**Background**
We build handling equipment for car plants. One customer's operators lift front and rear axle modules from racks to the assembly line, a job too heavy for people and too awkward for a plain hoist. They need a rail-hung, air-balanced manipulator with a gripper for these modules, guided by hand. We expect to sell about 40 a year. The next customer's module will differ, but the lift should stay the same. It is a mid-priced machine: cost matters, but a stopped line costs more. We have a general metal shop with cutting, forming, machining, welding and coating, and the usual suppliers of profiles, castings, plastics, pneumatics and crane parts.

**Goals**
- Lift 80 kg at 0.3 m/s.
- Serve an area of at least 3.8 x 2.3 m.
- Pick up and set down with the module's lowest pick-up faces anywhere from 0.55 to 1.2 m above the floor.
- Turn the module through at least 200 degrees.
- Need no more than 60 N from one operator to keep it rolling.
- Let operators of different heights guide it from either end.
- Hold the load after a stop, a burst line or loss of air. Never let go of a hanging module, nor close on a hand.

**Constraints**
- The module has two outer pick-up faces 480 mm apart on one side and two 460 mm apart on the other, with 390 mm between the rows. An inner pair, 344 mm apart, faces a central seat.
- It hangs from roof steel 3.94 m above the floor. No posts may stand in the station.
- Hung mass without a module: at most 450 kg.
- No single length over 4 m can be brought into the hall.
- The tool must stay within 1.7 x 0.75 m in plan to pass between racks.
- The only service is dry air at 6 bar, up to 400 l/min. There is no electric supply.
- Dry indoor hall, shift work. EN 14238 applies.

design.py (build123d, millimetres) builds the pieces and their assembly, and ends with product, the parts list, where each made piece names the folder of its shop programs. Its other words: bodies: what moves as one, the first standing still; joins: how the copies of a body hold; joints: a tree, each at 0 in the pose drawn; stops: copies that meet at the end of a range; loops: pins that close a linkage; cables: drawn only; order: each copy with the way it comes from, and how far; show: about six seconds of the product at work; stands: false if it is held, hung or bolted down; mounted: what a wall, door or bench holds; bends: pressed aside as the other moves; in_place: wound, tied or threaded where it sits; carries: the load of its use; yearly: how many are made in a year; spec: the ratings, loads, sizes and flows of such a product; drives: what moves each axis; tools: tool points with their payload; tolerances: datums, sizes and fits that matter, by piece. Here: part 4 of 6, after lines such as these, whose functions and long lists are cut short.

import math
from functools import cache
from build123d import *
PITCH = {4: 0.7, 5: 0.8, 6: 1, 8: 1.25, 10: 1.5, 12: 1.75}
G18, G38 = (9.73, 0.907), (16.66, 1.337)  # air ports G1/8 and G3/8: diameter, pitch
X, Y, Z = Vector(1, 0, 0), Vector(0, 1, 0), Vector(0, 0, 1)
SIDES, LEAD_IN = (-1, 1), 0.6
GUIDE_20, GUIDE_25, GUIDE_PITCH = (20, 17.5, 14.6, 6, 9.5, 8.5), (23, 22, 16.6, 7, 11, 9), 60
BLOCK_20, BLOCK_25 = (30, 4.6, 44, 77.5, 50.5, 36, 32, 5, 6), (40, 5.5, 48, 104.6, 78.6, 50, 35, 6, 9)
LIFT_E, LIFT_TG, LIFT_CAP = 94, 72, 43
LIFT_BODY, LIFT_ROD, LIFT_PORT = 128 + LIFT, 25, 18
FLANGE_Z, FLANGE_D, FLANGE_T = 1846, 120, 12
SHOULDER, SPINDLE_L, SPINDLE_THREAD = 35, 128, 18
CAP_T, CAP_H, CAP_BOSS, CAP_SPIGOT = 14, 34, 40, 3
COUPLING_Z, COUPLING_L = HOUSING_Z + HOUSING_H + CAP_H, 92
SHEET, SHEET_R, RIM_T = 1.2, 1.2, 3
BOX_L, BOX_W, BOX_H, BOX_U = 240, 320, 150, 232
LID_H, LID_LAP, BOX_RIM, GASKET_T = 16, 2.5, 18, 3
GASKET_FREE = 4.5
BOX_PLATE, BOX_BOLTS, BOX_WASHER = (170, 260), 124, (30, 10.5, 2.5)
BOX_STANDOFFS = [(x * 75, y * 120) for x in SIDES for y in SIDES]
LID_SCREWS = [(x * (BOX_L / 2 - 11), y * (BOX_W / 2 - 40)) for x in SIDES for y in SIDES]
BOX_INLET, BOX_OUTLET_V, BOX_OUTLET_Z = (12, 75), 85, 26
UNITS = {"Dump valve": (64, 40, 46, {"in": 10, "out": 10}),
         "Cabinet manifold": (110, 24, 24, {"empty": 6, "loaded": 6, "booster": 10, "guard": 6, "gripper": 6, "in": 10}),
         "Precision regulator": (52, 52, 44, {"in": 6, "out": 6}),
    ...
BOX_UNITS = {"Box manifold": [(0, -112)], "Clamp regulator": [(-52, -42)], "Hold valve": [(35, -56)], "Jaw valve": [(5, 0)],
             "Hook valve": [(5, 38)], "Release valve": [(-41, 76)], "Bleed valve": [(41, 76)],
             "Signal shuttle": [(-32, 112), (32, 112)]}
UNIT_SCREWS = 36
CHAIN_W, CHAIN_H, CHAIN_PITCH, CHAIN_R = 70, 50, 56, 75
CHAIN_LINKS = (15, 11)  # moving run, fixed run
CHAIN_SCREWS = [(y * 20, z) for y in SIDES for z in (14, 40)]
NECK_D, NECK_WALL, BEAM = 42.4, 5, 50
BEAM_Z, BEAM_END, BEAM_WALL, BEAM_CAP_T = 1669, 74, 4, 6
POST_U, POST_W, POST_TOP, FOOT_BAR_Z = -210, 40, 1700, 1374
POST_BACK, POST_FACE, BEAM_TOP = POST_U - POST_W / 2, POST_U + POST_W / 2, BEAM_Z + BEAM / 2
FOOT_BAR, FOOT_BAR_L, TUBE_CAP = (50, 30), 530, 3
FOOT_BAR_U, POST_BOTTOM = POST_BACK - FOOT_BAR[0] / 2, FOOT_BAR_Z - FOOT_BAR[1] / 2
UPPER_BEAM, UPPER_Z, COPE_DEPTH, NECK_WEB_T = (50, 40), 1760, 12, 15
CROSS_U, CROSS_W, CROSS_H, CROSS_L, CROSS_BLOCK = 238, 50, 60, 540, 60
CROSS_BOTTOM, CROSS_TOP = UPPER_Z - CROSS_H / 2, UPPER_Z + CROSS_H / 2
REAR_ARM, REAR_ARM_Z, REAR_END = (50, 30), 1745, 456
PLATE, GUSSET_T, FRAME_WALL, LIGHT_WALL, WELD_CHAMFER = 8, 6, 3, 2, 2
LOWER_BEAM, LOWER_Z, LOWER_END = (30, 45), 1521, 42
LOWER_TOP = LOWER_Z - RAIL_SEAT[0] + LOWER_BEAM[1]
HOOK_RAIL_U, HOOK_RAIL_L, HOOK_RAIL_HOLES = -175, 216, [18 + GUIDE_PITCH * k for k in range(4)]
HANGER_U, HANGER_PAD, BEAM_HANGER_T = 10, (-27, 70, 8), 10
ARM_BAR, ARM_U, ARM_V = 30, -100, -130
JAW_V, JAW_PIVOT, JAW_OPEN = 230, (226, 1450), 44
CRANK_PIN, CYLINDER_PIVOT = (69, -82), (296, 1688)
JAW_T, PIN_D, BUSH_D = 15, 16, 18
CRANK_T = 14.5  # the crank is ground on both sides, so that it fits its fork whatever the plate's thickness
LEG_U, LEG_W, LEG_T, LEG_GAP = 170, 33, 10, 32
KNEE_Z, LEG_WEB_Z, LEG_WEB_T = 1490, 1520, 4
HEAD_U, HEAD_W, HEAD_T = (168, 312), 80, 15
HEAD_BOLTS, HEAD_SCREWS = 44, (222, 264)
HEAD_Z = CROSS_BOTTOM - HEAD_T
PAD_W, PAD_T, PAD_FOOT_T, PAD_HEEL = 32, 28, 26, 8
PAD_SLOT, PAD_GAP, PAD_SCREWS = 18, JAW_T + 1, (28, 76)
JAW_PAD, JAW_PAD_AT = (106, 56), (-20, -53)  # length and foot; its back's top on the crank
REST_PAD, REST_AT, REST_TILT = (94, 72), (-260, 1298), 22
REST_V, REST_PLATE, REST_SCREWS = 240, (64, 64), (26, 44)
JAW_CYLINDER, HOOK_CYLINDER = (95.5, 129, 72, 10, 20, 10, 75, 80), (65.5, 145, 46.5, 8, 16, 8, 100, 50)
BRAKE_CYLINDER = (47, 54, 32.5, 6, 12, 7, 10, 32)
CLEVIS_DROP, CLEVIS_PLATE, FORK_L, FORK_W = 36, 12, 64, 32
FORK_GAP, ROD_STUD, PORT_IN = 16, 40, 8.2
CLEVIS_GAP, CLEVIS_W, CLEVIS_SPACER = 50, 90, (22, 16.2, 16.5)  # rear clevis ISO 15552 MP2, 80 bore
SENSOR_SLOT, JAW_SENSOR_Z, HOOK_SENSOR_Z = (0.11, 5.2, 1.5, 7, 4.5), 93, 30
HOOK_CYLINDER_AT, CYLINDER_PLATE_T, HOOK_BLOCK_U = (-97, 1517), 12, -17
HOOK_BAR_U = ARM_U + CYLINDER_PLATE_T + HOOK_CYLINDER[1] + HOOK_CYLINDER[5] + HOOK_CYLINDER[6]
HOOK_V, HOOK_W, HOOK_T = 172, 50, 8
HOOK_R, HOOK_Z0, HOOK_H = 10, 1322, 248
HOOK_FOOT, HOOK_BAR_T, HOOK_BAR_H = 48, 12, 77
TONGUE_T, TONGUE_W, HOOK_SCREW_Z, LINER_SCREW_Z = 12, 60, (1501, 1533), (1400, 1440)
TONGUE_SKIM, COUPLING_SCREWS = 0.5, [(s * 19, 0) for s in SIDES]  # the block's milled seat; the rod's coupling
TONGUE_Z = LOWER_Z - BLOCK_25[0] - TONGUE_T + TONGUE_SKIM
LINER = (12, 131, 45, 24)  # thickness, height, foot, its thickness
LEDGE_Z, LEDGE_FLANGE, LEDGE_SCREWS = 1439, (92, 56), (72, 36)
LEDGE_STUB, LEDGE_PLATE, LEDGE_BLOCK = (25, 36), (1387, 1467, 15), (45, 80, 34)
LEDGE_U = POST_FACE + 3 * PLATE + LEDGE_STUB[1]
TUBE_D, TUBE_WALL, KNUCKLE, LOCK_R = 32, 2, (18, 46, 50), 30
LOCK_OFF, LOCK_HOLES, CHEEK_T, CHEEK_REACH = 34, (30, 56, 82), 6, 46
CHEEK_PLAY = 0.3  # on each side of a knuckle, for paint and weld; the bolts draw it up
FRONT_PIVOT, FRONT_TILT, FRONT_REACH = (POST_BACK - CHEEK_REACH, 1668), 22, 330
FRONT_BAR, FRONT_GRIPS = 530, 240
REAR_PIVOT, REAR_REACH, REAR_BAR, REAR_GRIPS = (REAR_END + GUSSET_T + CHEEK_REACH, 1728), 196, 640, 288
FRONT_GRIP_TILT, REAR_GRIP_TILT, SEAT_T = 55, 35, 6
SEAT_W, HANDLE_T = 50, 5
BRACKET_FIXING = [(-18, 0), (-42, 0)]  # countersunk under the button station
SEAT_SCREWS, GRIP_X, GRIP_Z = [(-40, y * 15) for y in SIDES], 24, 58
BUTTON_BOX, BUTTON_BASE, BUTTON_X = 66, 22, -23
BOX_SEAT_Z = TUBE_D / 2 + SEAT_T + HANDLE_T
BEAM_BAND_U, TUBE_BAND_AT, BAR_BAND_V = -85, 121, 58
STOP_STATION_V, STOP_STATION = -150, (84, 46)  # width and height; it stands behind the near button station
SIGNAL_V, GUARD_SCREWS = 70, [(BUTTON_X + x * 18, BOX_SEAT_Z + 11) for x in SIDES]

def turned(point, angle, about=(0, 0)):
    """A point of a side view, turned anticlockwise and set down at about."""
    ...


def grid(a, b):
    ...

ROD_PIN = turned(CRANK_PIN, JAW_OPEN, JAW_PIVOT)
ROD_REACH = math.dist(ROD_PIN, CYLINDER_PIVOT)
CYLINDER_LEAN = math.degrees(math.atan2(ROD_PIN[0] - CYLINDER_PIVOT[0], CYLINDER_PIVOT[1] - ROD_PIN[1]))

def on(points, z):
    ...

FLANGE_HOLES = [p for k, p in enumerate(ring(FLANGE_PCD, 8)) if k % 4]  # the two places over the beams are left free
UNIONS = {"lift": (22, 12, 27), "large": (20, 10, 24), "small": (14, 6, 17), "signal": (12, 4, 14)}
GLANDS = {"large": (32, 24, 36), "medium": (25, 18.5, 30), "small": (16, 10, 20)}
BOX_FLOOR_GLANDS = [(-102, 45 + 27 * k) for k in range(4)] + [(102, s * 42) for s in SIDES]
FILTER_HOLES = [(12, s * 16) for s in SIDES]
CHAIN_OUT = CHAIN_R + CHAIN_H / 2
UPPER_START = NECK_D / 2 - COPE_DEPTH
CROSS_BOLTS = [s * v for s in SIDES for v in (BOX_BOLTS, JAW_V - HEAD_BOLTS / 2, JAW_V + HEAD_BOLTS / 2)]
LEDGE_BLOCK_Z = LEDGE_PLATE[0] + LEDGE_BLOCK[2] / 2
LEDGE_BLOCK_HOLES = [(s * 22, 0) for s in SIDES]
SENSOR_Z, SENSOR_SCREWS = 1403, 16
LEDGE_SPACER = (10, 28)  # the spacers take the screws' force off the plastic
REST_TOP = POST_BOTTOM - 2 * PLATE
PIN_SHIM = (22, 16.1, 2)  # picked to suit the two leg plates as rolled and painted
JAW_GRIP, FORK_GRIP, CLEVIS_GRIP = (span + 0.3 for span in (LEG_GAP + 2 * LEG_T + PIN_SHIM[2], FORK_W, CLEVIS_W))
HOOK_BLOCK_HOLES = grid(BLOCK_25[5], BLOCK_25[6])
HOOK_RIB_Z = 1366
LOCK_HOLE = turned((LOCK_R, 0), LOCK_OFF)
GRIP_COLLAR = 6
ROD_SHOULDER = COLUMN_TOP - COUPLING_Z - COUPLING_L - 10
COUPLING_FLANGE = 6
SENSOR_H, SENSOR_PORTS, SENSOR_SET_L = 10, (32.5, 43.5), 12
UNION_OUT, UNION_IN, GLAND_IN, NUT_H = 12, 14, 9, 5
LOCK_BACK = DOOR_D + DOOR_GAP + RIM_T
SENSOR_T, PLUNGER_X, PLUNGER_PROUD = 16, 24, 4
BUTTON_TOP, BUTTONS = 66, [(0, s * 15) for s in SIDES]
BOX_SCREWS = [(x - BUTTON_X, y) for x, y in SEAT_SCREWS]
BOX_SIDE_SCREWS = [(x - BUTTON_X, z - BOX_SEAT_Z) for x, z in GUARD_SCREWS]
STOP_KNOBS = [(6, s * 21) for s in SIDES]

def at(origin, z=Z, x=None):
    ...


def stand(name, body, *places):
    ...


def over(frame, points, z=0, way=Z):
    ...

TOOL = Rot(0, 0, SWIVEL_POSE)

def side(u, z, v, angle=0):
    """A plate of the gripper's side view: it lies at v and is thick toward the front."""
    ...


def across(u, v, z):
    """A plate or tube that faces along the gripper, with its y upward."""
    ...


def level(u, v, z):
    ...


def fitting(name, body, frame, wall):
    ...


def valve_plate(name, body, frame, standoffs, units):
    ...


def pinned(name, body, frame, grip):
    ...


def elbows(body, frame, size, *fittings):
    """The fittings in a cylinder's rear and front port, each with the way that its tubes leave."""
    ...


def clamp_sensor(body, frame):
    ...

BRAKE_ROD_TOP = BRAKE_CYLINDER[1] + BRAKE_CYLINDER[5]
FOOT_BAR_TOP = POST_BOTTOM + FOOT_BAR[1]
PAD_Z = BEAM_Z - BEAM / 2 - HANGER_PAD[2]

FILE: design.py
stand("Flange screw", "gripper", *over(TOOL, FLANGE_HOLES, FLANGE_Z - FLANGE_T, -Z))
stand("Neck", "gripper", level(0, 0, BEAM_TOP))
stand("Neck gusset", "gripper", side(-NECK_D / 2, BEAM_TOP, GUSSET_T / 2))
stand("Neck web", "gripper", side(NECK_D / 2, BEAM_TOP, NECK_WEB_T / 2))
stand("Main beam", "gripper", across(POST_FACE, 0, BEAM_Z))
stand("Beam cap", "gripper", across(BEAM_END, 0, BEAM_Z))
stand("Post", "gripper", level(POST_U, 0, POST_BOTTOM))
stand("Post cap", "gripper", level(POST_U, 0, POST_TOP))
stand("Post gusset", "gripper", side(POST_BACK, FOOT_BAR_TOP, GUSSET_T / 2))
stand("Foot bar", "gripper", side(FOOT_BAR_U, FOOT_BAR_Z, FOOT_BAR_L / 2))
stand("Foot bar cap", "gripper", side(FOOT_BAR_U, FOOT_BAR_Z, -FOOT_BAR_L / 2),
      side(FOOT_BAR_U, FOOT_BAR_Z, FOOT_BAR_L / 2 + TUBE_CAP))
stand("Upper beam", "gripper", across(UPPER_START, 0, UPPER_Z))
stand("Cross block", "gripper", side(CROSS_U, UPPER_Z, CROSS_BLOCK / 2))
stand("Cross beam", "gripper", *[TOOL * at((CROSS_U, s * CROSS_BLOCK / 2, UPPER_Z), s * Y, -s * X) for s in SIDES])
stand("Beam sleeve", "gripper", *over(TOOL, [(CROSS_U, v) for v in CROSS_BOLTS], CROSS_BOTTOM))
stand("Cross cheek", "gripper", side(CROSS_U, CROSS_BOTTOM, -CROSS_L / 2), side(CROSS_U, CROSS_BOTTOM, CROSS_L / 2 + PLATE))
stand("Rear arm", "gripper", across(CROSS_U + CROSS_W / 2, 0, REAR_ARM_Z))
stand("Rear plate", "gripper", across(REAR_END, 0, REAR_PIVOT[1] - 5))
stand("Lower beam", "gripper", across(POST_FACE, 0, LOWER_Z))
stand("Beam pad", "gripper", level((HANGER_PAD[0] + HANGER_PAD[1]) / 2, 0, PAD_Z))
stand("Beam hanger", "gripper", side(HANGER_U, LOWER_TOP, BEAM_HANGER_T / 2))
stand("Cylinder arm", "gripper", side(ARM_U - ARM_BAR / 2, LOWER_TOP + ARM_BAR / 2, LOWER_BEAM[0] / 2))
stand("Arm cap", "gripper", *[side(ARM_U - ARM_BAR / 2, LOWER_TOP + ARM_BAR / 2, v)
                              for v in (ARM_V, LOWER_BEAM[0] / 2 + TUBE_CAP)])
stand("Arm stay", "gripper", level(POST_FACE, 0, LOWER_TOP + ARM_BAR - PLATE - 5))
stand("Cylinder plate", "gripper", across(ARM_U, *HOOK_CYLINDER_AT))

LEDGE = across(LEDGE_U, 0, LEDGE_Z)
LEDGE_FRONT = across(LEDGE_U + LEDGE_PLATE[2], 0, LEDGE_BLOCK_Z)
SENSOR = LEDGE * at((LEDGE_FLANGE[0] / 2 + SENSOR_T, SENSOR_Z - LEDGE_Z, LEDGE_PLATE[2] / 2), -X, Z)
stand("Ledge flange", "gripper", across(POST_FACE, 0, LEDGE_Z), LEDGE * Pos(0, 0, -PLATE))
stand("Ledge foot", "gripper", across(POST_FACE + PLATE, 0, LEDGE_Z))
stand("Ledge stub", "gripper", across(POST_FACE + 2 * PLATE, 0, LEDGE_Z))
stand("Ledge bolt", "gripper", *over(across(POST_FACE, 0, LEDGE_Z), grid(*LEDGE_SCREWS), 0, -Z))
stand("Ledge plate bolt", "gripper", *over(LEDGE, grid(*LEDGE_SCREWS), -PLATE, -Z))
stand("Ledge plate", "gripper", LEDGE)
stand("Ledge block", "gripper", LEDGE_FRONT)
for name, z in (("Ledge spacer", 0), ("Ledge washer", LEDGE_SPACER[1]), ("Ledge block screw", LEDGE_SPACER[1] + 1.6)):
    stand(name, "gripper", *over(LEDGE_FRONT, LEDGE_BLOCK_HOLES, z))
stand("Part sensor", "gripper", SENSOR)
stand("Sensor screw", "gripper", *over(SENSOR, [(0, s * SENSOR_SCREWS / 2) for s in SIDES], 0, -Z))

HOOK_RAIL = TOOL * at((HOOK_RAIL_U, 0, LOWER_Z), -Z, X)
HOOK_DRIVE = TOOL * at((ARM_U + CYLINDER_PLATE_T, *HOOK_CYLINDER_AT), X, -Y)
HOOK_BAR = across(HOOK_BAR_U, 0, TONGUE_Z)
stand("Hook rail", "gripper", HOOK_RAIL)
stand("Hook rail screw", "gripper", *over(HOOK_RAIL, [(x, 0) for x in HOOK_RAIL_HOLES], GUIDE_25[1] - GUIDE_25[5]))
stand("Hook cylinder", "gripper", HOOK_DRIVE)
stand("Hook cylinder screw", "gripper", *over(HOOK_DRIVE, grid(HOOK_CYLINDER[2], HOOK_CYLINDER[2]), -CYLINDER_PLATE_T, -Z))
elbows("gripper", HOOK_DRIVE, HOOK_CYLINDER, ("Flow control", -X), ("Clamp check valve", -Z))
clamp_sensor("gripper", HOOK_DRIVE * at((SENSOR_SLOT[0] * HOOK_CYLINDER[0], HOOK_CYLINDER[0] / 2, HOOK_SENSOR_Z), Y, Z))
stand("Hook rod", "hooks", HOOK_DRIVE * Pos(0, 0, HOOK_CYLINDER[6]))
COUPLING = across(HOOK_BAR_U + HOOK_BAR_T, *HOOK_CYLINDER_AT)
stand("Rod coupling", "hooks", COUPLING)
stand("Coupling screw", "hooks", *over(COUPLING, COUPLING_SCREWS, COUPLING_FLANGE))
stand("Hook guide block", "hooks", TOOL * at((HOOK_BLOCK_U, 0, LOWER_Z), -Z, X))
stand("Slide tongue", "hooks", level(HOOK_BLOCK_U, 0, TONGUE_Z))
stand("Tongue screw", "hooks", *over(level(HOOK_BLOCK_U, 0, TONGUE_Z), HOOK_BLOCK_HOLES, 0, -Z))
stand("Slide head", "hooks", HOOK_BAR * Pos(0, 0, -HOOK_BAR_T))
stand("Slide head screw", "hooks", *over(HOOK_BAR, [(0, z - TONGUE_Z) for z in HOOK_SCREW_Z], -HOOK_BAR_T, -Z))
stand("Hook bar", "hooks", HOOK_BAR)

JAW_SIDES = {"near": -1, "far": 1}
for hand, s in JAW_SIDES.items():
    hook = TOOL * at((HOOK_BAR_U, s * HOOK_V, HOOK_Z0), -X, -Y)
    stand("Sliding hook", "hooks", hook)
    stand("Hook rib", "hooks", side(HOOK_BAR_U, HOOK_RIB_Z, s * HOOK_V + SEAT_T / 2))
    stand("Hook screw", "hooks", *over(hook, [(0, z - HOOK_Z0) for z in HOOK_SCREW_Z], HOOK_T))
    stand("Hook liner", "hooks", hook * Pos(0, HOOK_T, HOOK_T))
    stand("Liner screw", "hooks", *over(hook, [(0, z - HOOK_Z0) for z in LINER_SCREW_Z], HOOK_T + LINER[0] / 2))

    seat, pad = level(FOOT_BAR_U, s * REST_V, REST_TOP), side(*REST_AT, s * REST_V, REST_TILT)
    stand("Rest seat", "gripper", seat * Pos(0, 0, PLATE))
    stand("Rest flange", "gripper", seat)
    stand("Rest screw", "gripper", *over(seat, grid(*REST_SCREWS), 0, -Z))
    stand("Rest blade", "gripper", side(*REST_AT, s * REST_V + JAW_T / 2))
    stand("Rest pad", "gripper", pad)
    stand("Pad screw", "gripper", *over(pad, [(PAD_SLOT / 2, -y) for y in PAD_SCREWS], PAD_W / 2))

    v, jaw, barrel, piston_rod = s * JAW_V, hand + " jaw", hand + " cylinder", hand + " rod"
    stand("Jaw head", "gripper", level(CROSS_U, v, HEAD_Z))
    stand("Jaw head bolt", "gripper", *[level(CROSS_U, v + t * HEAD_BOLTS / 2, CROSS_TOP) for t in SIDES])
    stand("Jaw head screw", "gripper", *[TOOL * at((u, s * (CROSS_L / 2 + PLATE), HEAD_Z + HEAD_T / 2), s * Y)
                                         for u in HEAD_SCREWS])
    stand("Leg plate", "gripper", side(*JAW_PIVOT, v - LEG_GAP / 2), side(*JAW_PIVOT, v + LEG_GAP / 2 + LEG_T))
    stand("Leg web", "gripper", across(LEG_U + 8, v, LEG_WEB_Z))
    stand("Cylinder lug", "gripper", side(*CYLINDER_PIVOT, v + JAW_T / 2))
    stand("Eye bush", "gripper", side(*CYLINDER_PIVOT, v + JAW_T / 2))
    pinned("Jaw pin", "gripper", side(*JAW_PIVOT, v - LEG_GAP / 2 - LEG_T), JAW_GRIP)
    stand("Pin shim", "gripper", side(*JAW_PIVOT, v + LEG_GAP / 2 + LEG_T + PIN_SHIM[2]))
    crank = side(*JAW_PIVOT, v, JAW_OPEN)
    jaw_pad = crank * Pos(*JAW_PAD_AT, (CRANK_T - JAW_T) / 2)
    stand("Jaw crank", jaw, crank * Pos(0, 0, -CRANK_T / 2))
    stand("Jaw bush", jaw, *[crank * at((0, 0, t * CRANK_T / 2), t * Z) for t in SIDES])
    stand("Eye bush", jaw, crank * Pos(*CRANK_PIN, -JAW_T / 2))
    stand("Jaw pad", jaw, jaw_pad)
    stand("Pad screw", jaw, *over(jaw_pad, [(-PAD_SLOT / 2, -y) for y in PAD_SCREWS], PAD_W / 2))
    hung = side(*CYLINDER_PIVOT, v, CYLINDER_LEAN) * at((0, 0, 0), -Y, Z)
    stand("Rear clevis", barrel, hung)
    stand("Clevis screw", barrel, *over(hung, grid(JAW_CYLINDER[2], JAW_CYLINDER[2]), CLEVIS_DROP - CLEVIS_PLATE, -Z))
    stand("Jaw cylinder", barrel, hung * Pos(0, 0, CLEVIS_DROP))
    elbows(barrel, hung * Pos(0, 0, CLEVIS_DROP), JAW_CYLINDER, ("Clamp check valve", s * X), ("Flow control", s * X))
    clamp_sensor(barrel, hung * at((-JAW_CYLINDER[0] / 2, -SENSOR_SLOT[0] * JAW_CYLINDER[0], CLEVIS_DROP + JAW_SENSOR_Z), -X, -Z))
    stand("Rear pin", barrel, side(*CYLINDER_PIVOT, v))
    for t in SIDES:
        outward = side(*CYLINDER_PIVOT, v) * at((0, 0, 0), -t * Z, X)
        stand("Clevis spacer", barrel, outward * Pos(0, 0, (JAW_T / 2 + CLEVIS_GAP / 2 - CLEVIS_SPACER[2]) / 2))
        stand("Circlip", barrel, outward * Pos(0, 0, CLEVIS_GRIP / 2 + 0.05))
    stand("Jaw rod", piston_rod, hung * Pos(0, 0, CLEVIS_DROP))
    stand("Fork nut", piston_rod, hung * Pos(0, 0, ROD_REACH - FORK_L - 8))
    stand("Rod fork", piston_rod, hung * Pos(0, 0, ROD_REACH))
    pinned("Clevis pin", piston_rod, side(*ROD_PIN, v - FORK_W / 2), FORK_GRIP)

BOX = level(BOX_U, 0, CROSS_TOP)
LID_Z = BOX_H + GASKET_T + SHEET
stand("Gripper box", "gripper", BOX)
stand("Box washer", "gripper", *[level(CROSS_U, s * BOX_BOLTS, CROSS_TOP + SHEET) for s in SIDES])
stand("Box bolt", "gripper", *[level(CROSS_U, s * BOX_BOLTS, CROSS_TOP + SHEET + BOX_WASHER[2]) for s in SIDES])
stand("Box nut", "gripper", *over(TOOL, [(CROSS_U, s * BOX_BOLTS) for s in SIDES], CROSS_BOTTOM, -Z))
stand("Box rim", "gripper", BOX * Pos(0, 0, BOX_H - RIM_T))
stand("Lid standoff", "gripper", *over(BOX, LID_SCREWS, BOX_H - RIM_T))
stand("Box gasket", "gripper", BOX * Pos(0, 0, BOX_H - (GASKET_FREE - GASKET_T) / 2))
stand("Box lid", "gripper", BOX * at((0, 0, LID_Z), -Z, X))
stand("Lid screw", "gripper", *over(BOX, LID_SCREWS, LID_Z))
valve_plate("Box plate", "gripper", BOX, BOX_STANDOFFS, BOX_UNITS)
fitting("Medium gland", "gripper", BOX * at((BOX_INLET[0], -BOX_W / 2, BOX_INLET[1]), -Y, X), SHEET)
for s in SIDES:
    fitting("Large gland", "gripper", BOX * at((BOX_L / 2, s * BOX_OUTLET_V, BOX_OUTLET_Z), X, Y), SHEET)
for frame in over(BOX, BOX_FLOOR_GLANDS, 0, -Z):
    fitting("Small gland", "gripper", frame, SHEET)

BAR_AT = {"Front": turned((FRONT_REACH, 0), 180 + FRONT_TILT, FRONT_PIVOT), "Rear": turned((REAR_REACH, 0), -90, REAR_PIVOT)}
HANDLES = []
for end, pivot, out, angle, reach, bar, grips, tilt in (("Front", FRONT_PIVOT, -1, 180 + FRONT_TILT, FRONT_REACH, FRONT_BAR,
        FRONT_GRIPS, FRONT_GRIP_TILT),
                                                        ("Rear", REAR_PIVOT, 1, -90, REAR_REACH, REAR_BAR, REAR_GRIPS,
                                                        REAR_GRIP_TILT)):
    knuckle, outer = side(*pivot, 0, angle), TUBE_D / 2 + CHEEK_PLAY + CHEEK_T
    stand("Outrigger cheek", "gripper", *[TOOL * at((pivot[0], 0, pivot[1]), -out * Y, out * X) * Pos(0, 0, z)
                                          for z in (-outer, outer - CHEEK_T)])
    stand("Knuckle", "gripper", knuckle)
    stand("Pivot bolt", "gripper", knuckle * Pos(0, 0, outer))
    stand("Pivot nut", "gripper", knuckle * at((0, 0, -outer), -Z))
    stand("Setting bolt", "gripper", knuckle * Pos(*LOCK_HOLE, outer))
    stand("Setting nut", "gripper", knuckle * at((*LOCK_HOLE, -outer), -Z))
    stand(end + " outrigger", "gripper", knuckle * at((KNUCKLE[1], 0, 0), X, Y))
    stand(end + " bar", "gripper", knuckle * Pos(reach, 0, -bar / 2))
    stand("Bar cap", "gripper", knuckle * Pos(reach, 0, bar / 2), knuckle * Pos(reach, 0, -bar / 2 - TUBE_CAP))
    HANDLES += [level(BAR_AT[end][0], s * grips, BAR_AT[end][1]) * Rot(0, 0, 90 - 90 * out) * Rot(0, tilt, 0) for s in SIDES]
for handle in HANDLES:
    box = handle * Pos(BUTTON_X, 0, BOX_SEAT_Z)
    stand("Handle seat", "gripper", handle * Pos(0, 0, TUBE_D / 2))
    stand("Handle screw", "gripper", *over(handle, SEAT_SCREWS, TUBE_D / 2, -Z))
    stand("Handle bracket", "gripper", handle * Pos(0, 0, BOX_SEAT_Z - HANDLE_T))
    stand("Handle bracket screw", "gripper", *over(handle, BRACKET_FIXING, BOX_SEAT_Z))
    stand("Grip core", "gripper", handle * at((GRIP_X, 0, GRIP_Z), X))
    stand("Grip screw", "gripper", handle * at((GRIP_X - HANDLE_T, 0, GRIP_Z), -X))
    stand("Grip", "gripper", handle * at((GRIP_X + GRIP_COLLAR, 0, GRIP_Z), X))
    stand("Button base", "gripper", box)
    stand("Button cover", "gripper", box)
    stand("Button", "gripper", *over(box, BUTTONS, BUTTON_TOP))
SIGNAL = level(BAR_AT["Front"][0], SIGNAL_V, BAR_AT["Front"][1]) * Rot(0, 180 - FRONT_TILT, 0)
stand("Handle seat", "gripper", SIGNAL * Pos(0, 0, TUBE_D / 2))
stand("Handle screw", "gripper", *over(SIGNAL, SEAT_SCREWS, TUBE_D / 2, -Z))
stand("Two-hand valve", "gripper", SIGNAL * Pos(0, 0, TUBE_D / 2 + SEAT_T))
STOP_SEAT = level(BAR_AT["Front"][0], STOP_STATION_V, BAR_AT["Front"][1]) * Rot(0, 0, 180) * Rot(0, FRONT_GRIP_TILT, 0)
STOP_BOX = STOP_SEAT * Pos(BUTTON_X, 0, TUBE_D / 2 + SEAT_T)
stand("Handle seat", "gripper", STOP_SEAT * Pos(0, 0, TUBE_D / 2))
stand("Handle screw", "gripper", *over(STOP_SEAT, SEAT_SCREWS, TUBE_D / 2, -Z))
stand("Stop station", "gripper", STOP_BOX)
for name, spot in zip(("Brake selector", "Stop button"), STOP_KNOBS):
    stand(name, "gripper", STOP_BOX * Pos(*spot, STOP_STATION[1]))
GUARD = HANDLES[1] * at((0, BUTTON_BOX / 2 + RIM_T, 0), -Y, X)
stand("Button guard", "gripper", GUARD)
stand("Guard screw", "gripper", *over(GUARD, GUARD_SCREWS, 0, -Z))
BEAM_BAND = across(BEAM_BAND_U, 0, BEAM_Z)
TUBE_BAND = level(FRONT_PIVOT[0], 0, FRONT_PIVOT[1]) * Rot(0, -FRONT_TILT, 0) * at((-TUBE_BAND_AT, 0, 0), X, Y)

stand("Long cable tie", "gripper", BEAM_BAND)
stand("Short cable tie", "gripper", TUBE_BAND)
BAR_BANDS = [side(*BAR_AT["Rear"], s * BAR_BAND_V, 90) for s in SIDES]
stand("Bar cable tie", "gripper", *BAR_BANDS)


# ---------------------------------------------------------------- the product's tables

O = (0, 0, 0)
STEEL, STRONG_STEEL, ALUMINIUM, PROFILE = "mild steel S235", "structural steel S355", "aluminium 6061-T6", "aluminium 6063-T6"
YELLOW, GREY, ZINC = "#e39a1c paint", "#a6a7a3 paint", "zinc steel"
BLACK, ANODISED = "blackened steel", "anodised aluminium"
TROLLEY = "light crane trolley with side and anti-lift rollers, 3000 N up and down"
FLOATING_TROLLEY = "light crane trolley with anti-lift rollers and no side rollers, 3000 N up and down"
LIFT_UNIT = "ISO air cylinder 80 x 800, low friction, cushioned, long tubular rod, rear ports, 2721 N pull at 6 bar"
BEARING = "taper roller bearing 30208, 40 x 80 x 19.75"
DRAG_CHAIN = "cable drag chain 58 x 40 inside, 56 pitch, R75, 30 links, end brackets with brass inserts"
STATION = "pneumatic push-button station 66 x 66, two 3/2 valves, three 4 mm ports, brass inserts"
STOP_UNIT = "pneumatic control station 66 x 84, latching stop with key release and a selector, two 3/2 valves, brass inserts"
REAR_CLEVIS = "rear clevis ISO 15552 MP2 for an 80 bore cylinder, with its pin 16"


def thread(male, d, pitch, mouth, way, depth):
    return {"male": male, "d": d, "pitch": pitch, "from": list(mouth), "to": list(Vector(mouth) + way * depth)}


def tapped(size, mouths, way, depth):
    return [thread(False, size, PITCH[size], mouth, way, depth) for mouth in mouths]


def made(folder, material, finish, **more):
    return {"folder": folder, "material": material, "finish": finish, **more}


def screw(name, finish=BLACK):
    return {"bought": name, "finish": finish}


def bought(name, material, finish, grams, threads=None):
    return {"bought": name, "material": material, "finish": finish, "grams": grams, **({"threads": threads} if threads else {})}


def compact(size):
    return f"compact air cylinder {size[7]} x {size[6]}, {'spring return' if size == BRAKE_CYLINDER else 'double acting'}, 6 bar"


def cylinder_threads(size):
    width, length, apart, d = size[:4]
    ports = [thread(False, *G18, (0, -width / 2, z), Y, 7.5) for z in (PORT_IN, length - PORT_IN)]
    return tapped(d, on(grid(apart, apart), 0), Z, 2 * d) + tapped(d, on(grid(apart, apart), length), -Z, 2 * d) + ports


def chain_threads(s):
    return tapped(5, [(s * CHAIN_OUT, y, z - CHAIN_LINKS[s > 0] * CHAIN_PITCH) for y, z in CHAIN_SCREWS], -s * X, 8)


UNIT_THREADS = tapped(4, [(s * UNIT_SCREWS / 2, 0, 0) for s in SIDES], Z, 8)

PIECES = {
    "Runway": made("runway", PROFILE, ANODISED),
    "Short runway": made("short_runway", PROFILE, ANODISED),
    "Bridge rail": made("bridge_rail", PROFILE, ANODISED),
    "Bridge tie": made("bridge_tie", PROFILE, ANODISED),
    "Fixed column": made("fixed_column", PROFILE, ANODISED),
    "Sliding column": made("sliding_column", PROFILE, ANODISED),
    "End plate": made("end_plate", STRONG_STEEL, ZINC),
    "Wire end plate": made("wire_end_plate", STRONG_STEEL, ZINC),
    "Handle bracket": made("handle_bracket", STRONG_STEEL, ZINC),
    "Slot bar": made("slot_bar", STEEL, ZINC),
    "Hanger": made("hanger", STEEL, ZINC),
    "Tie plate": made("tie_plate", STEEL, ZINC),
    "Tie sleeve": made("tie_sleeve", STEEL, ZINC),
    "Tow arm": made("tow_arm", STEEL, ZINC),
    "Stop block": made("stop_block", STEEL, ZINC),
    "Bumper block": made("bumper_block", STEEL, ZINC),
    "Rest blade": made("rest_blade", STEEL, ZINC),
    "Rest flange": made("rest_flange", STEEL, ZINC),
    "Jaw crank": made("jaw_crank", STEEL, ZINC),
    "Filter plate": made("filter_plate", STEEL, ZINC),
    "Chain anchor": made("chain_anchor", STEEL, ZINC),
    "Carriage beam": made("carriage_beam", STEEL, YELLOW),
    "Carriage tie": made("carriage_tie", STEEL, YELLOW),
    "Head plate": made("head_plate", STEEL, YELLOW),
    "Brake plate": made("brake_plate", STEEL, YELLOW),
    "Brake rib": made("brake_rib", STEEL, YELLOW),
    "Tow plate": made("tow_plate", STEEL, YELLOW),
    "Neck flange": made("neck_flange", STEEL, YELLOW),
    "Neck gusset": made("neck_gusset", STEEL, YELLOW),
    "Neck web": made("neck_web", STEEL, YELLOW),
    "Beam cap": made("beam_cap", STEEL, YELLOW),
    "Post cap": made("post_cap", STEEL, YELLOW),
    "Post gusset": made("post_gusset", STEEL, YELLOW),
    "Foot bar": made("foot_bar", STEEL, YELLOW),
    "Foot bar cap": made("foot_bar_cap", STEEL, YELLOW),
    "Rest seat": made("rest_seat", STEEL, YELLOW),
    "Cross cheek": made("cross_cheek", STEEL, YELLOW),
    "Rear arm": made("rear_arm", STEEL, YELLOW),
    "Rear plate": made("rear_plate", STEEL, YELLOW),
    "Outrigger cheek": made("outrigger_cheek", STEEL, YELLOW),
    "Lower beam": made("lower_beam", STEEL, YELLOW),
    "Beam pad": made("beam_pad", STEEL, YELLOW),
    "Beam hanger": made("beam_hanger", STEEL, YELLOW),
    "Cylinder arm": made("cylinder_arm", STEEL, YELLOW),
    "Arm stay": made("arm_stay", STEEL, YELLOW),
    "Cylinder plate": made("cylinder_plate", STEEL, YELLOW),
    "Ledge flange": made("ledge_flange", STEEL, YELLOW),
    "Ledge foot": made("ledge_foot", STEEL, YELLOW),
    "Ledge stub": made("ledge_stub", STEEL, YELLOW),
    "Jaw head": made("jaw_head", STEEL, YELLOW),
    "Leg web": made("leg_web", STEEL, YELLOW),
    "Slide head": made("slide_head", STEEL, YELLOW),
    "Arm cap": made("arm_cap", STEEL, YELLOW),
    "Carriage sleeve": made("carriage_sleeve", STEEL, YELLOW),
    "Beam sleeve": made("beam_sleeve", STEEL, YELLOW),
    "Sliding hook": made("sliding_hook", STEEL, YELLOW),
    "Hook rib": made("hook_rib", STEEL, YELLOW),
    "Knuckle": made("knuckle", STEEL, YELLOW),
    "Front outrigger": made("front_outrigger", STEEL, YELLOW),
    "Rear outrigger": made("rear_outrigger", STEEL, YELLOW),
    "Front bar": made("front_bar", STEEL, YELLOW),
    "Rear bar": made("rear_bar", STEEL, YELLOW),
    "Bar cap": made("bar_cap", STEEL, YELLOW),
    "Handle seat": made("handle_seat", STEEL, YELLOW),
    "Button guard": made("button_guard", STEEL, YELLOW),
    "Neck": made("neck", STRONG_STEEL, YELLOW),
    "Main beam": made("main_beam", STRONG_STEEL, YELLOW),
    "Post": made("post", STRONG_STEEL, YELLOW),
    "Upper beam": made("upper_beam", STRONG_STEEL, YELLOW),
    "Cross block": made("cross_block", STRONG_STEEL, YELLOW),
    "Cross beam": made("cross_beam", STRONG_STEEL, YELLOW),
    "Leg plate": made("leg_plate", STRONG_STEEL, YELLOW),
    "Cylinder lug": made("cylinder_lug", STRONG_STEEL, YELLOW),
    "Slide tongue": made("slide_tongue", STRONG_STEEL, YELLOW),
    "Column cover": made("column_cover", ALUMINIUM, ANODISED),
    "Guide bracket": made("guide_bracket", ALUMINIUM, ANODISED),
    "Foot plate": made("foot_plate", ALUMINIUM, ANODISED),
    "Grip core": made("grip_core", ALUMINIUM, ANODISED),
    "Slide cap": made("slide_cap", ALUMINIUM, ANODISED),
    "Ledge plate": made("ledge_plate", ALUMINIUM, ANODISED),
    "Splice strap": made("splice_strap", ALUMINIUM, ANODISED),
    "Hanger packer": made("hanger_packer", ALUMINIUM, "aluminium"),
    "Hook bar": made("hook_bar", ALUMINIUM, YELLOW),
    "Stop pad": made("stop_pad", "rubber NBR", "black rubber"),
    "Spindle": made("spindle", "alloy steel 42CrMo4", ZINC,
                    threads=[thread(True, 40, 1.5, (0, 0, SPINDLE_L), -Z, SPINDLE_THREAD)]),
    "Swivel housing": made("swivel_housing", "aluminium 7075-T6", "aluminium"),
    "Swivel cap": made("swivel_cap", "aluminium 7075-T6", "aluminium",
                       threads=[thread(False, 20, 1.5, (0, 0, CAP_H), -Z, CAP_H + CAP_SPIGOT)]),
    "Cabinet": made("cabinet", "steel DC01", GREY),
    "Cabinet rim": made("cabinet_rim", "steel DC01", GREY),
    "Cabinet door": made("cabinet_door", "steel DC01", GREY),
    "Gripper box": made("gripper_box", "steel DC01", GREY),
    "Box rim": made("box_rim", "steel DC01", GREY),
    "Box lid": made("box_lid", "steel DC01", GREY),
    "Chain arm": made("chain_arm", "aluminium 5052-H32", ANODISED),
    "Box plate": made("box_plate", "aluminium 5052-H32", ANODISED),
    "Cabinet plate": made("cabinet_plate", "galvanised steel DX51D", ZINC),
    "Chain guide": made("chain_guide", "stainless steel 304", "stainless steel"),
    "Guide shim": made("guide_shim", "stainless steel 304", "stainless steel"),
    "Ledge block": made("ledge_block", "acetal (POM)", "white plastic"),
    "Jaw pad": made("jaw_pad", "acetal (POM)", "white plastic"),
    "Rest pad": made("rest_pad", "acetal (POM)", "white plastic"),
    "Hook liner": made("hook_liner", "acetal (POM)", "white plastic"),
    "Jaw bush": made("jaw_bush", "phosphor bronze", "bronze"),
    "Jaw pin": made("jaw_pin", "case-hardening steel 16MnCr5", "ground steel"),
    "Clevis pin": made("clevis_pin", "case-hardening steel 16MnCr5", "ground steel"),
    "End screw": screw("ISO4762 M8x25"),
    "Splice screw": screw("ISO4762 M8x20", ZINC),
    "Hanger bolt": screw("ISO4017 M12x30", ZINC),
    "Tow arm bolt": screw("ISO4017 M12x25", ZINC),
    "Bridge trolley bolt": screw("ISO4017 M12x35", ZINC),
    "Tie screw": screw("ISO10642 M8x30"),
    "Tie bolt": screw("ISO4017 M10x130", ZINC),
    "Carriage bolt": screw("ISO4017 M12x90", ZINC),
    "Head screw": screw("ISO4762 M10x40"),
    "Lift cylinder screw": screw("ISO4762 M10x30"),
    "Rod lock screw": screw("ISO4762 M10x55"),
    "Stroke valve screw": screw("ISO4762 M5x25", ZINC),
    "Bumper screw": screw("ISO4762 M8x40"),
    "Brake screw": screw("ISO4762 M6x16"),
    "Cover screw": screw("ISO7380 M10x25"),
    "Stop screw": screw("ISO7380 M8x16"),
    "Block screw": screw("ISO4762 M5x20"),
    "Bracket screw": screw("ISO4762 M8x20", ZINC),
    "Rail screw": screw("ISO4762 M5x20"),
    "Slide cap screw": screw("ISO4762 M8x25"),
    "Foot screw": screw("ISO4762 M8x30"),
    "Housing screw": screw("ISO4762 M6x25"),
    "Swivel cap screw": screw("ISO4762 M6x30"),
    "Cabinet screw": screw("ISO7380 M6x12", ZINC),
    "Lock screw": screw("ISO7380 M5x10", ZINC),
    "Valve plate screw": screw("ISO7380 M5x10", ZINC),
    "Valve screw": screw("ISO7380 M4x8", ZINC),
    "Filter screw": screw("ISO7380 M6x12", ZINC),
    "Filter plate screw": screw("ISO7380 M6x12", ZINC),
    "Chain bracket screw": screw("ISO7380 M6x12", ZINC),
    "Chain screw": screw("ISO4762 M5x10", ZINC),
    "Flange screw": screw("ISO4762 M10x25"),
    "Ledge bolt": screw("ISO4017 M6x16", ZINC),
    "Ledge plate bolt": screw("ISO4017 M6x20", ZINC),
    "Ledge block screw": screw("ISO4762 M6x40", ZINC),
    "Sensor screw": screw("ISO4762 M4x22", ZINC),
    "Hook rail screw": screw("ISO4762 M6x25"),
    "Hook cylinder screw": screw("ISO4762 M8x25"),
    "Coupling screw": screw("ISO4762 M6x16"),
    "Clamp sensor screw": screw("ISO4026 M4x12"),
    "Tongue screw": screw("ISO10642 M6x20"),
    "Slide head screw": screw("ISO4762 M8x25"),
    "Hook screw": screw("ISO4762 M8x20", ZINC),
    "Liner screw": screw("ISO4762 M5x12", ZINC),
    "Rest screw": screw("ISO4762 M6x14"),
    "Pad screw": screw("ISO10642 M5x20", ZINC),
    "Jaw head bolt": screw("ISO4762 M10x70"),
    "Jaw head screw": screw("ISO4762 M8x20"),
    "Clevis screw": screw("ISO4762 M10x25", ZINC),
    "Box bolt": screw("ISO4017 M10x80", ZINC),
    "Lid screw": screw("ISO7380 M5x8", ZINC),
    "Pivot bolt": screw("ISO4762 M10x60", ZINC),
    "Setting bolt": screw("ISO4762 M8x55"),
    "Handle screw": screw("ISO4762 M5x16", ZINC),
    "Handle bracket screw": screw("ISO10642 M5x10", ZINC),
    "Grip screw": screw("ISO7380 M8x20", ZINC),
    "Guard screw": screw("ISO7380 M4x8", ZINC),
    "Hinge screw": screw("TAPPING 4.2x9.5", ZINC),
    "Tie nut": screw("ISO7040 M10", ZINC),
    "Carriage nut": screw("ISO7040 M12", ZINC),
    "Box nut": screw("ISO7040 M10", ZINC),
    "Pivot nut": screw("ISO7040 M10", ZINC),
    "Setting nut": screw("ISO7040 M8", ZINC),
    "Standoff": screw("STANDOFF M5x12", ZINC),
    "Lid standoff": screw("STANDOFF M5x6", ZINC),
    "Flange dowel": screw("ISO2338 8x24", "steel"),
    "Bracket dowel": screw("ISO2338 6x20", "steel"),
    "Track buffer": bought("cellular polyurethane crane buffer 50 x 80, 50 stroke, stud M8", "polyurethane rubber", "black rubber",
                           100, [thread(True, 8, 1.25, O, -Z, 10)]),
    "Brake pad": bought("rubber stop buffer 30 x 20, stud M8", "rubber NR", "black rubber", 28,
                        [thread(True, 8, 1.25, O, -Z, 10)]),
    "Stop peg": bought("hardened dowel pin 10 m6 x 50, steel, ISO 8734", "bearing steel", "ground steel", 31),
    "Swivel buffer": bought("polyurethane stop buffer 20 x 25 with a steel face, 10 stroke, 2 kN, stud M6", "polyurethane rubber",
                            "black rubber", 16, [thread(True, 6, 1, O, -Z, 8)]),
    "Pin shim": bought("shim ring DIN 988 16 x 22 x 2", "steel", "steel", 3),
    "Clevis spacer": bought("spacer sleeve 22 x 16.2 x 16.5", "PA6", "black plastic", 3),
    "Box washer": bought("large washer ISO7093 M10, 30 x 2.5", "steel", ZINC, 12),
    "Tube plug": bought("ribbed insert for square tube 60 x 60", "LDPE", "black plastic", 22),
    "Ledge spacer": bought("spacer sleeve 10 x 6.4 x 28", "steel", ZINC, 10),
    "Ledge washer": screw("ISO7089 M6", ZINC),
    "Trolley frame": bought(TROLLEY, "steel", BLACK, 1840),
    "Trolley wheels": bought(TROLLEY, "PA6 on steel", "white plastic", 260),
    "Floating trolley frame": bought(FLOATING_TROLLEY, "steel", BLACK, 1820),
    "Floating trolley wheels": bought(FLOATING_TROLLEY, "PA6 on steel", "white plastic", 260),
    "Lift rail": bought("profile rail size 20, 1440 long", "bearing steel", "ground steel", 3180),
    "Hook rail": bought("profile rail size 25, 216 long", "bearing steel", "blackened steel", 690),
    "Lift guide block": bought("profile rail carriage size 20, standard, 17.8 kN", "bearing steel", "ground steel", 300,
                               tapped(5, on(grid(*BLOCK_20[5:7]), BLOCK_20[0]), -Z, BLOCK_20[8])),
    "Hook guide block": bought("profile rail carriage size 25, long, 32.7 kN", "bearing steel", "ground steel", 690,
                               tapped(6, on(HOOK_BLOCK_HOLES, BLOCK_25[0]), -Z, BLOCK_25[8])),
    "Lift cylinder": bought(LIFT_UNIT, "aluminium", ANODISED, 6400, tapped(10, on(grid(LIFT_TG, LIFT_TG), 0), Z, 17)
                            + tapped(10, on(grid(LIFT_TG, LIFT_TG), LIFT_BODY), -Z, 17)
                            + [thread(False, *G38, (s * LIFT_PORT, 0, 0), Z, 12) for s in SIDES]),
    "Lift rod": bought(LIFT_UNIT, "chromed steel C45", "chrome", 3050, [thread(True, 20, 1.5, (0, 0, ROD_SHOULDER), Z, 40)]),
    "Rod lock": bought("rod lock for an 80 bore ISO cylinder, 25 rod, spring applied, freed at 3 bar, holds 3000 N both ways",
                       "aluminium", ANODISED, 2700),
    "Rod coupling": bought("flange floating coupling M10, 1 mm and 2 degrees, 2.5 kN", "steel", ZINC, 120,
                           [thread(True, 10, 1.5, (0, 0, -HOOK_BAR_T), -Z, 14)]),
    "Lift rod nut": bought("piston rod nut M20 x 1.5", "steel", ZINC, 36, [thread(False, 20, 1.5, O, Z, 10)]),
    "Floating joint": bought("floating joint M20 x 1.5, 10 kN", "steel", BLACK, 900,
                             [thread(True, 20, 1.5, O, -Z, 28), thread(False, 20, 1.5, (0, 0, COUPLING_L), -Z, 32)]),
    "Jaw cylinder": bought(compact(JAW_CYLINDER), "aluminium", ANODISED, 1800, cylinder_threads(JAW_CYLINDER)),
    "Jaw rod": bought(compact(JAW_CYLINDER), "stainless steel", "chrome", 520,
                      [thread(True, 16, 1.5, (0, 0, JAW_CYLINDER[1] + JAW_CYLINDER[5]), Z, ROD_STUD)]),
    "Hook cylinder": bought(compact(HOOK_CYLINDER), "aluminium", ANODISED, 900, cylinder_threads(HOOK_CYLINDER)),
    "Hook rod": bought(compact(HOOK_CYLINDER), "stainless steel", "chrome", 260,
                       tapped(10, [(0, 0, HOOK_CYLINDER[1] + HOOK_CYLINDER[5])], -Z, 16)),
    "Brake cylinder": bought(compact(BRAKE_CYLINDER), "aluminium", ANODISED, 230, cylinder_threads(BRAKE_CYLINDER)),
    "Brake rod": bought(compact(BRAKE_CYLINDER), "stainless steel", "chrome", 55, tapped(8, [(0, 0, BRAKE_ROD_TOP)], -Z, 12.8)),
    "Rear clevis": bought(REAR_CLEVIS, "aluminium", ANODISED, 360),
    "Rear pin": bought(REAR_CLEVIS, "hardened shaft steel", "ground steel", 150),
    "Rod fork": bought("rod clevis ISO 8140 M16 x 1.5", "steel", ZINC, 240,
                       [thread(False, 16, 1.5, (0, 0, -FORK_L), Z, FORK_L / 2)]),
    "Fork nut": bought("piston rod nut M16 x 1.5", "steel", ZINC, 18, [thread(False, 16, 1.5, O, Z, 8)]),
    "Eye bush": bought("wrapped composite bush 16 x 18 x 15", "mild steel strip with sintered bronze and PTFE lining",
                       "tin-plated steel", 6),
    "Circlip": {**bought("shaft circlip DIN 471 16 x 1, groove 15.2 x 1.1", "spring steel", BLACK, 0.8), "flexible": True},
    "Bearing cup": bought(BEARING, "bearing steel", "ground steel", 139),
    "Bearing cone": bought(BEARING, "bearing steel", "ground steel", 281),
    "Spindle nut": bought("self-locking shaft nut M40 x 1.5", "steel", ZINC, 100, [thread(False, 40, 1.5, O, Z, 12)]),
    "Shaft seal": bought("rotary shaft seal 50 x 72 x 8, type A, nbr", "rubber NBR", "black rubber", 30),
    "Grease nipple": bought("grease nipple DIN 71412 M6", "steel", ZINC, 3, [thread(True, 6, 1, O, -Z, 5.5)]),
    "Flow control": bought("one-way flow control G1/8, 6 mm tube and a 4 mm branch, swivelling", "brass", "dark grey plastic", 26,
                           [thread(True, *G18, O, -Z, 6)]),
    "Clamp check valve": bought("pilot-operated check valve G1/8 with flow control and manual vent, 6 mm tube, swivelling", "brass",
                                "dark grey plastic", 36, [thread(True, *G18, O, -Z, 6)]),
    "Brake elbow": bought("push-in elbow G1/8, 4 mm tube, swivelling", "brass", "dark grey plastic", 14,
                          [thread(True, *G18, O, -Z, 6)]),
    "Blocking valve": bought("air-piloted 2/2 blocking valve G3/8, normally shut, manual vent, 12 mm tube, swivelling", "brass",
                             "nickel", 170, [thread(True, *G38, O, -Z, 10)]),
    "Stroke valve": bought("3/2 roller plunger valve, normally shut, 4 mm tube", "aluminium", ANODISED, 90),
    "Clamp sensor": bought("magnetic 3/2 proximity valve for a T-slot, normally shut, 4 mm tube", "PA6", "grey plastic", 14,
                           tapped(4, [(0, 0, SENSOR_H)], -Z, SENSOR_H + 4)),
    "Silencer": bought("sintered silencer G3/8", "bronze", "bronze", 35, [thread(True, *G38, O, -Z, 9)]),
    "Lift union": bought("bulkhead push-in union, 12 mm tube", "brass", "nickel", 70,
                         [thread(True, UNIONS["lift"][0], 1, O, -Z, UNION_IN)]),
    "Lift union nut": bought("hex lock nut M22x1", "brass", "nickel", 11, [thread(False, UNIONS["lift"][0], 1, O, Z, NUT_H)]),
    "Large union": bought("bulkhead push-in union, 10 mm tube", "brass", "nickel", 55,
                          [thread(True, UNIONS["large"][0], 1, O, -Z, UNION_IN)]),
    "Large union nut": bought("hex lock nut M20x1", "brass", "nickel", 9, [thread(False, UNIONS["large"][0], 1, O, Z, NUT_H)]),
    "Small union": bought("bulkhead push-in union, 6 mm tube", "brass", "nickel", 25,
                          [thread(True, UNIONS["small"][0], 1, O, -Z, UNION_IN)]),
    "Small union nut": bought("hex lock nut M14x1", "brass", "nickel", 4, [thread(False, UNIONS["small"][0], 1, O, Z, NUT_H)]),
    "Signal union": bought("bulkhead push-in union, 4 mm tube", "brass", "nickel", 18,
                           [thread(True, UNIONS["signal"][0], 1, O, -Z, UNION_IN)]),
    "Signal union nut": bought("hex lock nut M12x1", "brass", "nickel", 3,
                               [thread(False, UNIONS["signal"][0], 1, O, Z, NUT_H)]),
    "Large gland": bought("conduit gland M32 x 1.5, nylon", "PA6", "black plastic", 22,
                          [thread(True, GLANDS["large"][0], 1.5, O, -Z, GLAND_IN)]),
    "Large gland nut": bought("hex lock nut M32x1.5, nylon", "PA6", "black plastic", 4,
                              [thread(False, GLANDS["large"][0], 1.5, O, Z, NUT_H)]),
    "Medium gland": bought("conduit gland M25 x 1.5, nylon", "PA6", "black plastic", 15,
                           [thread(True, GLANDS["medium"][0], 1.5, O, -Z, GLAND_IN)]),
    "Medium gland nut": bought("hex lock nut M25x1.5, nylon", "PA6", "black plastic", 3,
                               [thread(False, GLANDS["medium"][0], 1.5, O, Z, NUT_H)]),
    "Small gland": bought("conduit gland M16 x 1.5, nylon", "PA6", "black plastic", 6,
                          [thread(True, GLANDS["small"][0], 1.5, O, -Z, GLAND_IN)]),
    "Small gland nut": bought("hex lock nut M16x1.5, nylon", "PA6", "black plastic", 1,
                              [thread(False, GLANDS["small"][0], 1.5, O, Z, NUT_H)]),
    "Dump valve": bought("lockable 3/2 dump valve with check valve, 10 bar", "aluminium", ANODISED, 240, UNIT_THREADS),
    "Reservoir": bought("air reservoir 0.3 l, 16 bar", "aluminium", ANODISED, 420, UNIT_THREADS),
    "Cabinet manifold": bought("air manifold, six push-in ports", "aluminium", ANODISED, 150, UNIT_THREADS),
    "Precision regulator": bought("precision pressure regulator 0.1 to 8 bar, relieving, locking knob", "aluminium",
                                  "dark grey paint", 300, UNIT_THREADS),
    "Selector valve": bought("air-piloted 3/2 valve G1/8, normally shut", "aluminium", ANODISED, 170, UNIT_THREADS),
    "Shuttle valve": bought("shuttle valve, 6 mm push-in", "aluminium", ANODISED, 60, UNIT_THREADS),
    "Booster": bought("air-operated relieving booster regulator 1:1, G3/8, piped exhaust", "aluminium", "dark grey paint", 700,
                      UNIT_THREADS),
    "Exhaust valve": bought("air-piloted 2/2 valve G3/8, normally shut, with a fixed bypass of 1.9 mm", "aluminium", ANODISED, 190,
                            UNIT_THREADS + [thread(False, *G38, (0, 0, UNITS["Exhaust valve"][2]), -Z, 11)]),
    "Exhaust shuttle": bought("shuttle valve, 4 mm push-in", "aluminium", ANODISED, 30, UNIT_THREADS),
    "Line sensor": bought("adjustable pressure-operated 3/2 valve, normally shut, twin ports", "aluminium", ANODISED, 190,
                          UNIT_THREADS),
    "Supply sensor": bought("adjustable pressure-operated 3/2 valve, self-piloted, normally shut", "aluminium", ANODISED, 190,
                            UNIT_THREADS),
    "Stop valve": bought("air-piloted 3/2 valve G1/8, normally shut", "aluminium", ANODISED, 170, UNIT_THREADS),
    "Box manifold": bought("air manifold, six small push-in ports", "aluminium", ANODISED, 130, UNIT_THREADS),
    "Clamp regulator": bought("pressure regulator G1/8, locking knob", "aluminium", "dark grey paint", 120, UNIT_THREADS),
    "Release valve": bought("air-piloted 3/2 valve M5, normally shut", "aluminium", ANODISED, 85, UNIT_THREADS),
    "Jaw valve": bought("double air-piloted 5/2 valve G1/8, twin outlets", "aluminium", ANODISED, 220, UNIT_THREADS),
    "Hook valve": bought("double air-piloted 5/2 valve G1/8, twin pilot ports", "aluminium", ANODISED, 220, UNIT_THREADS),
    "Interlock valve": bought("adjustable pressure-operated 3/2 valve M5, normally open", "aluminium", ANODISED, 110,
                              UNIT_THREADS),
    "Bleed valve": bought("air-piloted 3/2 valve M5, normally open", "aluminium", ANODISED, 85, UNIT_THREADS),
    "Hold valve": bought("double air-piloted 3/2 valve M5", "aluminium", ANODISED, 90, UNIT_THREADS),
    "Signal shuttle": bought("shuttle valve, 4 mm push-in", "aluminium", ANODISED, 30, UNIT_THREADS),
    "Filter regulator": bought("filter regulator G1/2 with gauge, 10 bar", "aluminium", "#77797a paint", 1300,
                               tapped(6, on(FILTER_HOLES, 0), Z, 12)),
    "Chain fixed run": bought(DRAG_CHAIN, "PA6", "black plastic", 1050, chain_threads(1)),
    "Chain moving run": bought(DRAG_CHAIN, "PA6", "black plastic", 1050, chain_threads(-1)),
    "Door seal": bought("door seal, EPDM sponge profile 8 x 22", "foam", "black foam", 45),
    "Box gasket": bought("self-adhesive EPDM sponge strip 18 x 4.5", "foam", "black foam", 12),
    "Door lock": bought("quarter-turn cabinet lock M22, double bit", "zinc", "chrome", 60, [thread(True, 22, 1.5, O, -Z, 15)]
                        + tapped(5, [(0, 0, -LOCK_BACK - 3.5)], Z, 10)),
    "Door lock nut": bought("hex lock nut M22x1.5", "steel", ZINC, 10, [thread(False, 22, 1.5, O, Z, NUT_H)]),
    "Lock cam": bought("cam 40 for a quarter-turn lock", "steel", ZINC, 25),
    "Hinge frame leaf": bought("butt hinge 50 x 28", "stainless steel", "stainless steel", 16),
    "Hinge door leaf": bought("butt hinge 50 x 28", "stainless steel", "stainless steel", 12),
    "Part sensor": bought("3/2 plunger valve, 4 mm tube, part-present sensor", "aluminium", "grey plastic", 45),
    "Button base": bought(STATION, "PA6", "black plastic", 110, tapped(5, on(BOX_SCREWS, 0), Z, 8) + [t for s in SIDES
            for t in tapped(4, [(x, s * BUTTON_BOX / 2, z) for x, z in BOX_SIDE_SCREWS], -s * Y, 8)]),
    "Button cover": bought(STATION, "PC", "#e8b41e plastic", 55),
    "Button": bought(STATION, "PA6", "black plastic", 15),
    "Stop station": bought(STOP_UNIT, "PC", "#e8b41e plastic", 170, tapped(5, on(BOX_SCREWS, 0), Z, 12)),
    "Stop button": bought(STOP_UNIT, "PA6", "#b3261e plastic", 40),
    "Brake selector": bought(STOP_UNIT, "PA6", "black plastic", 18),
    "Two-hand valve": bought("pneumatic two-hand control valve, two channels, push-in", "aluminium", ANODISED, 260,
                             tapped(5, on(SEAT_SCREWS, 0), Z, 12)),
    "Long cable tie": bought("cable tie 300 x 4.8", "PA6", "black plastic", 2),
    "Short cable tie": bought("cable tie 160 x 4.8", "PA6", "black plastic", 1),
    "Bar cable tie": bought("cable tie 140 x 4.8", "PA6", "black plastic", 1),
    "Grip": bought("rubber hand grip for a 22 bar", "rubber NR", "black rubber", 60),
}
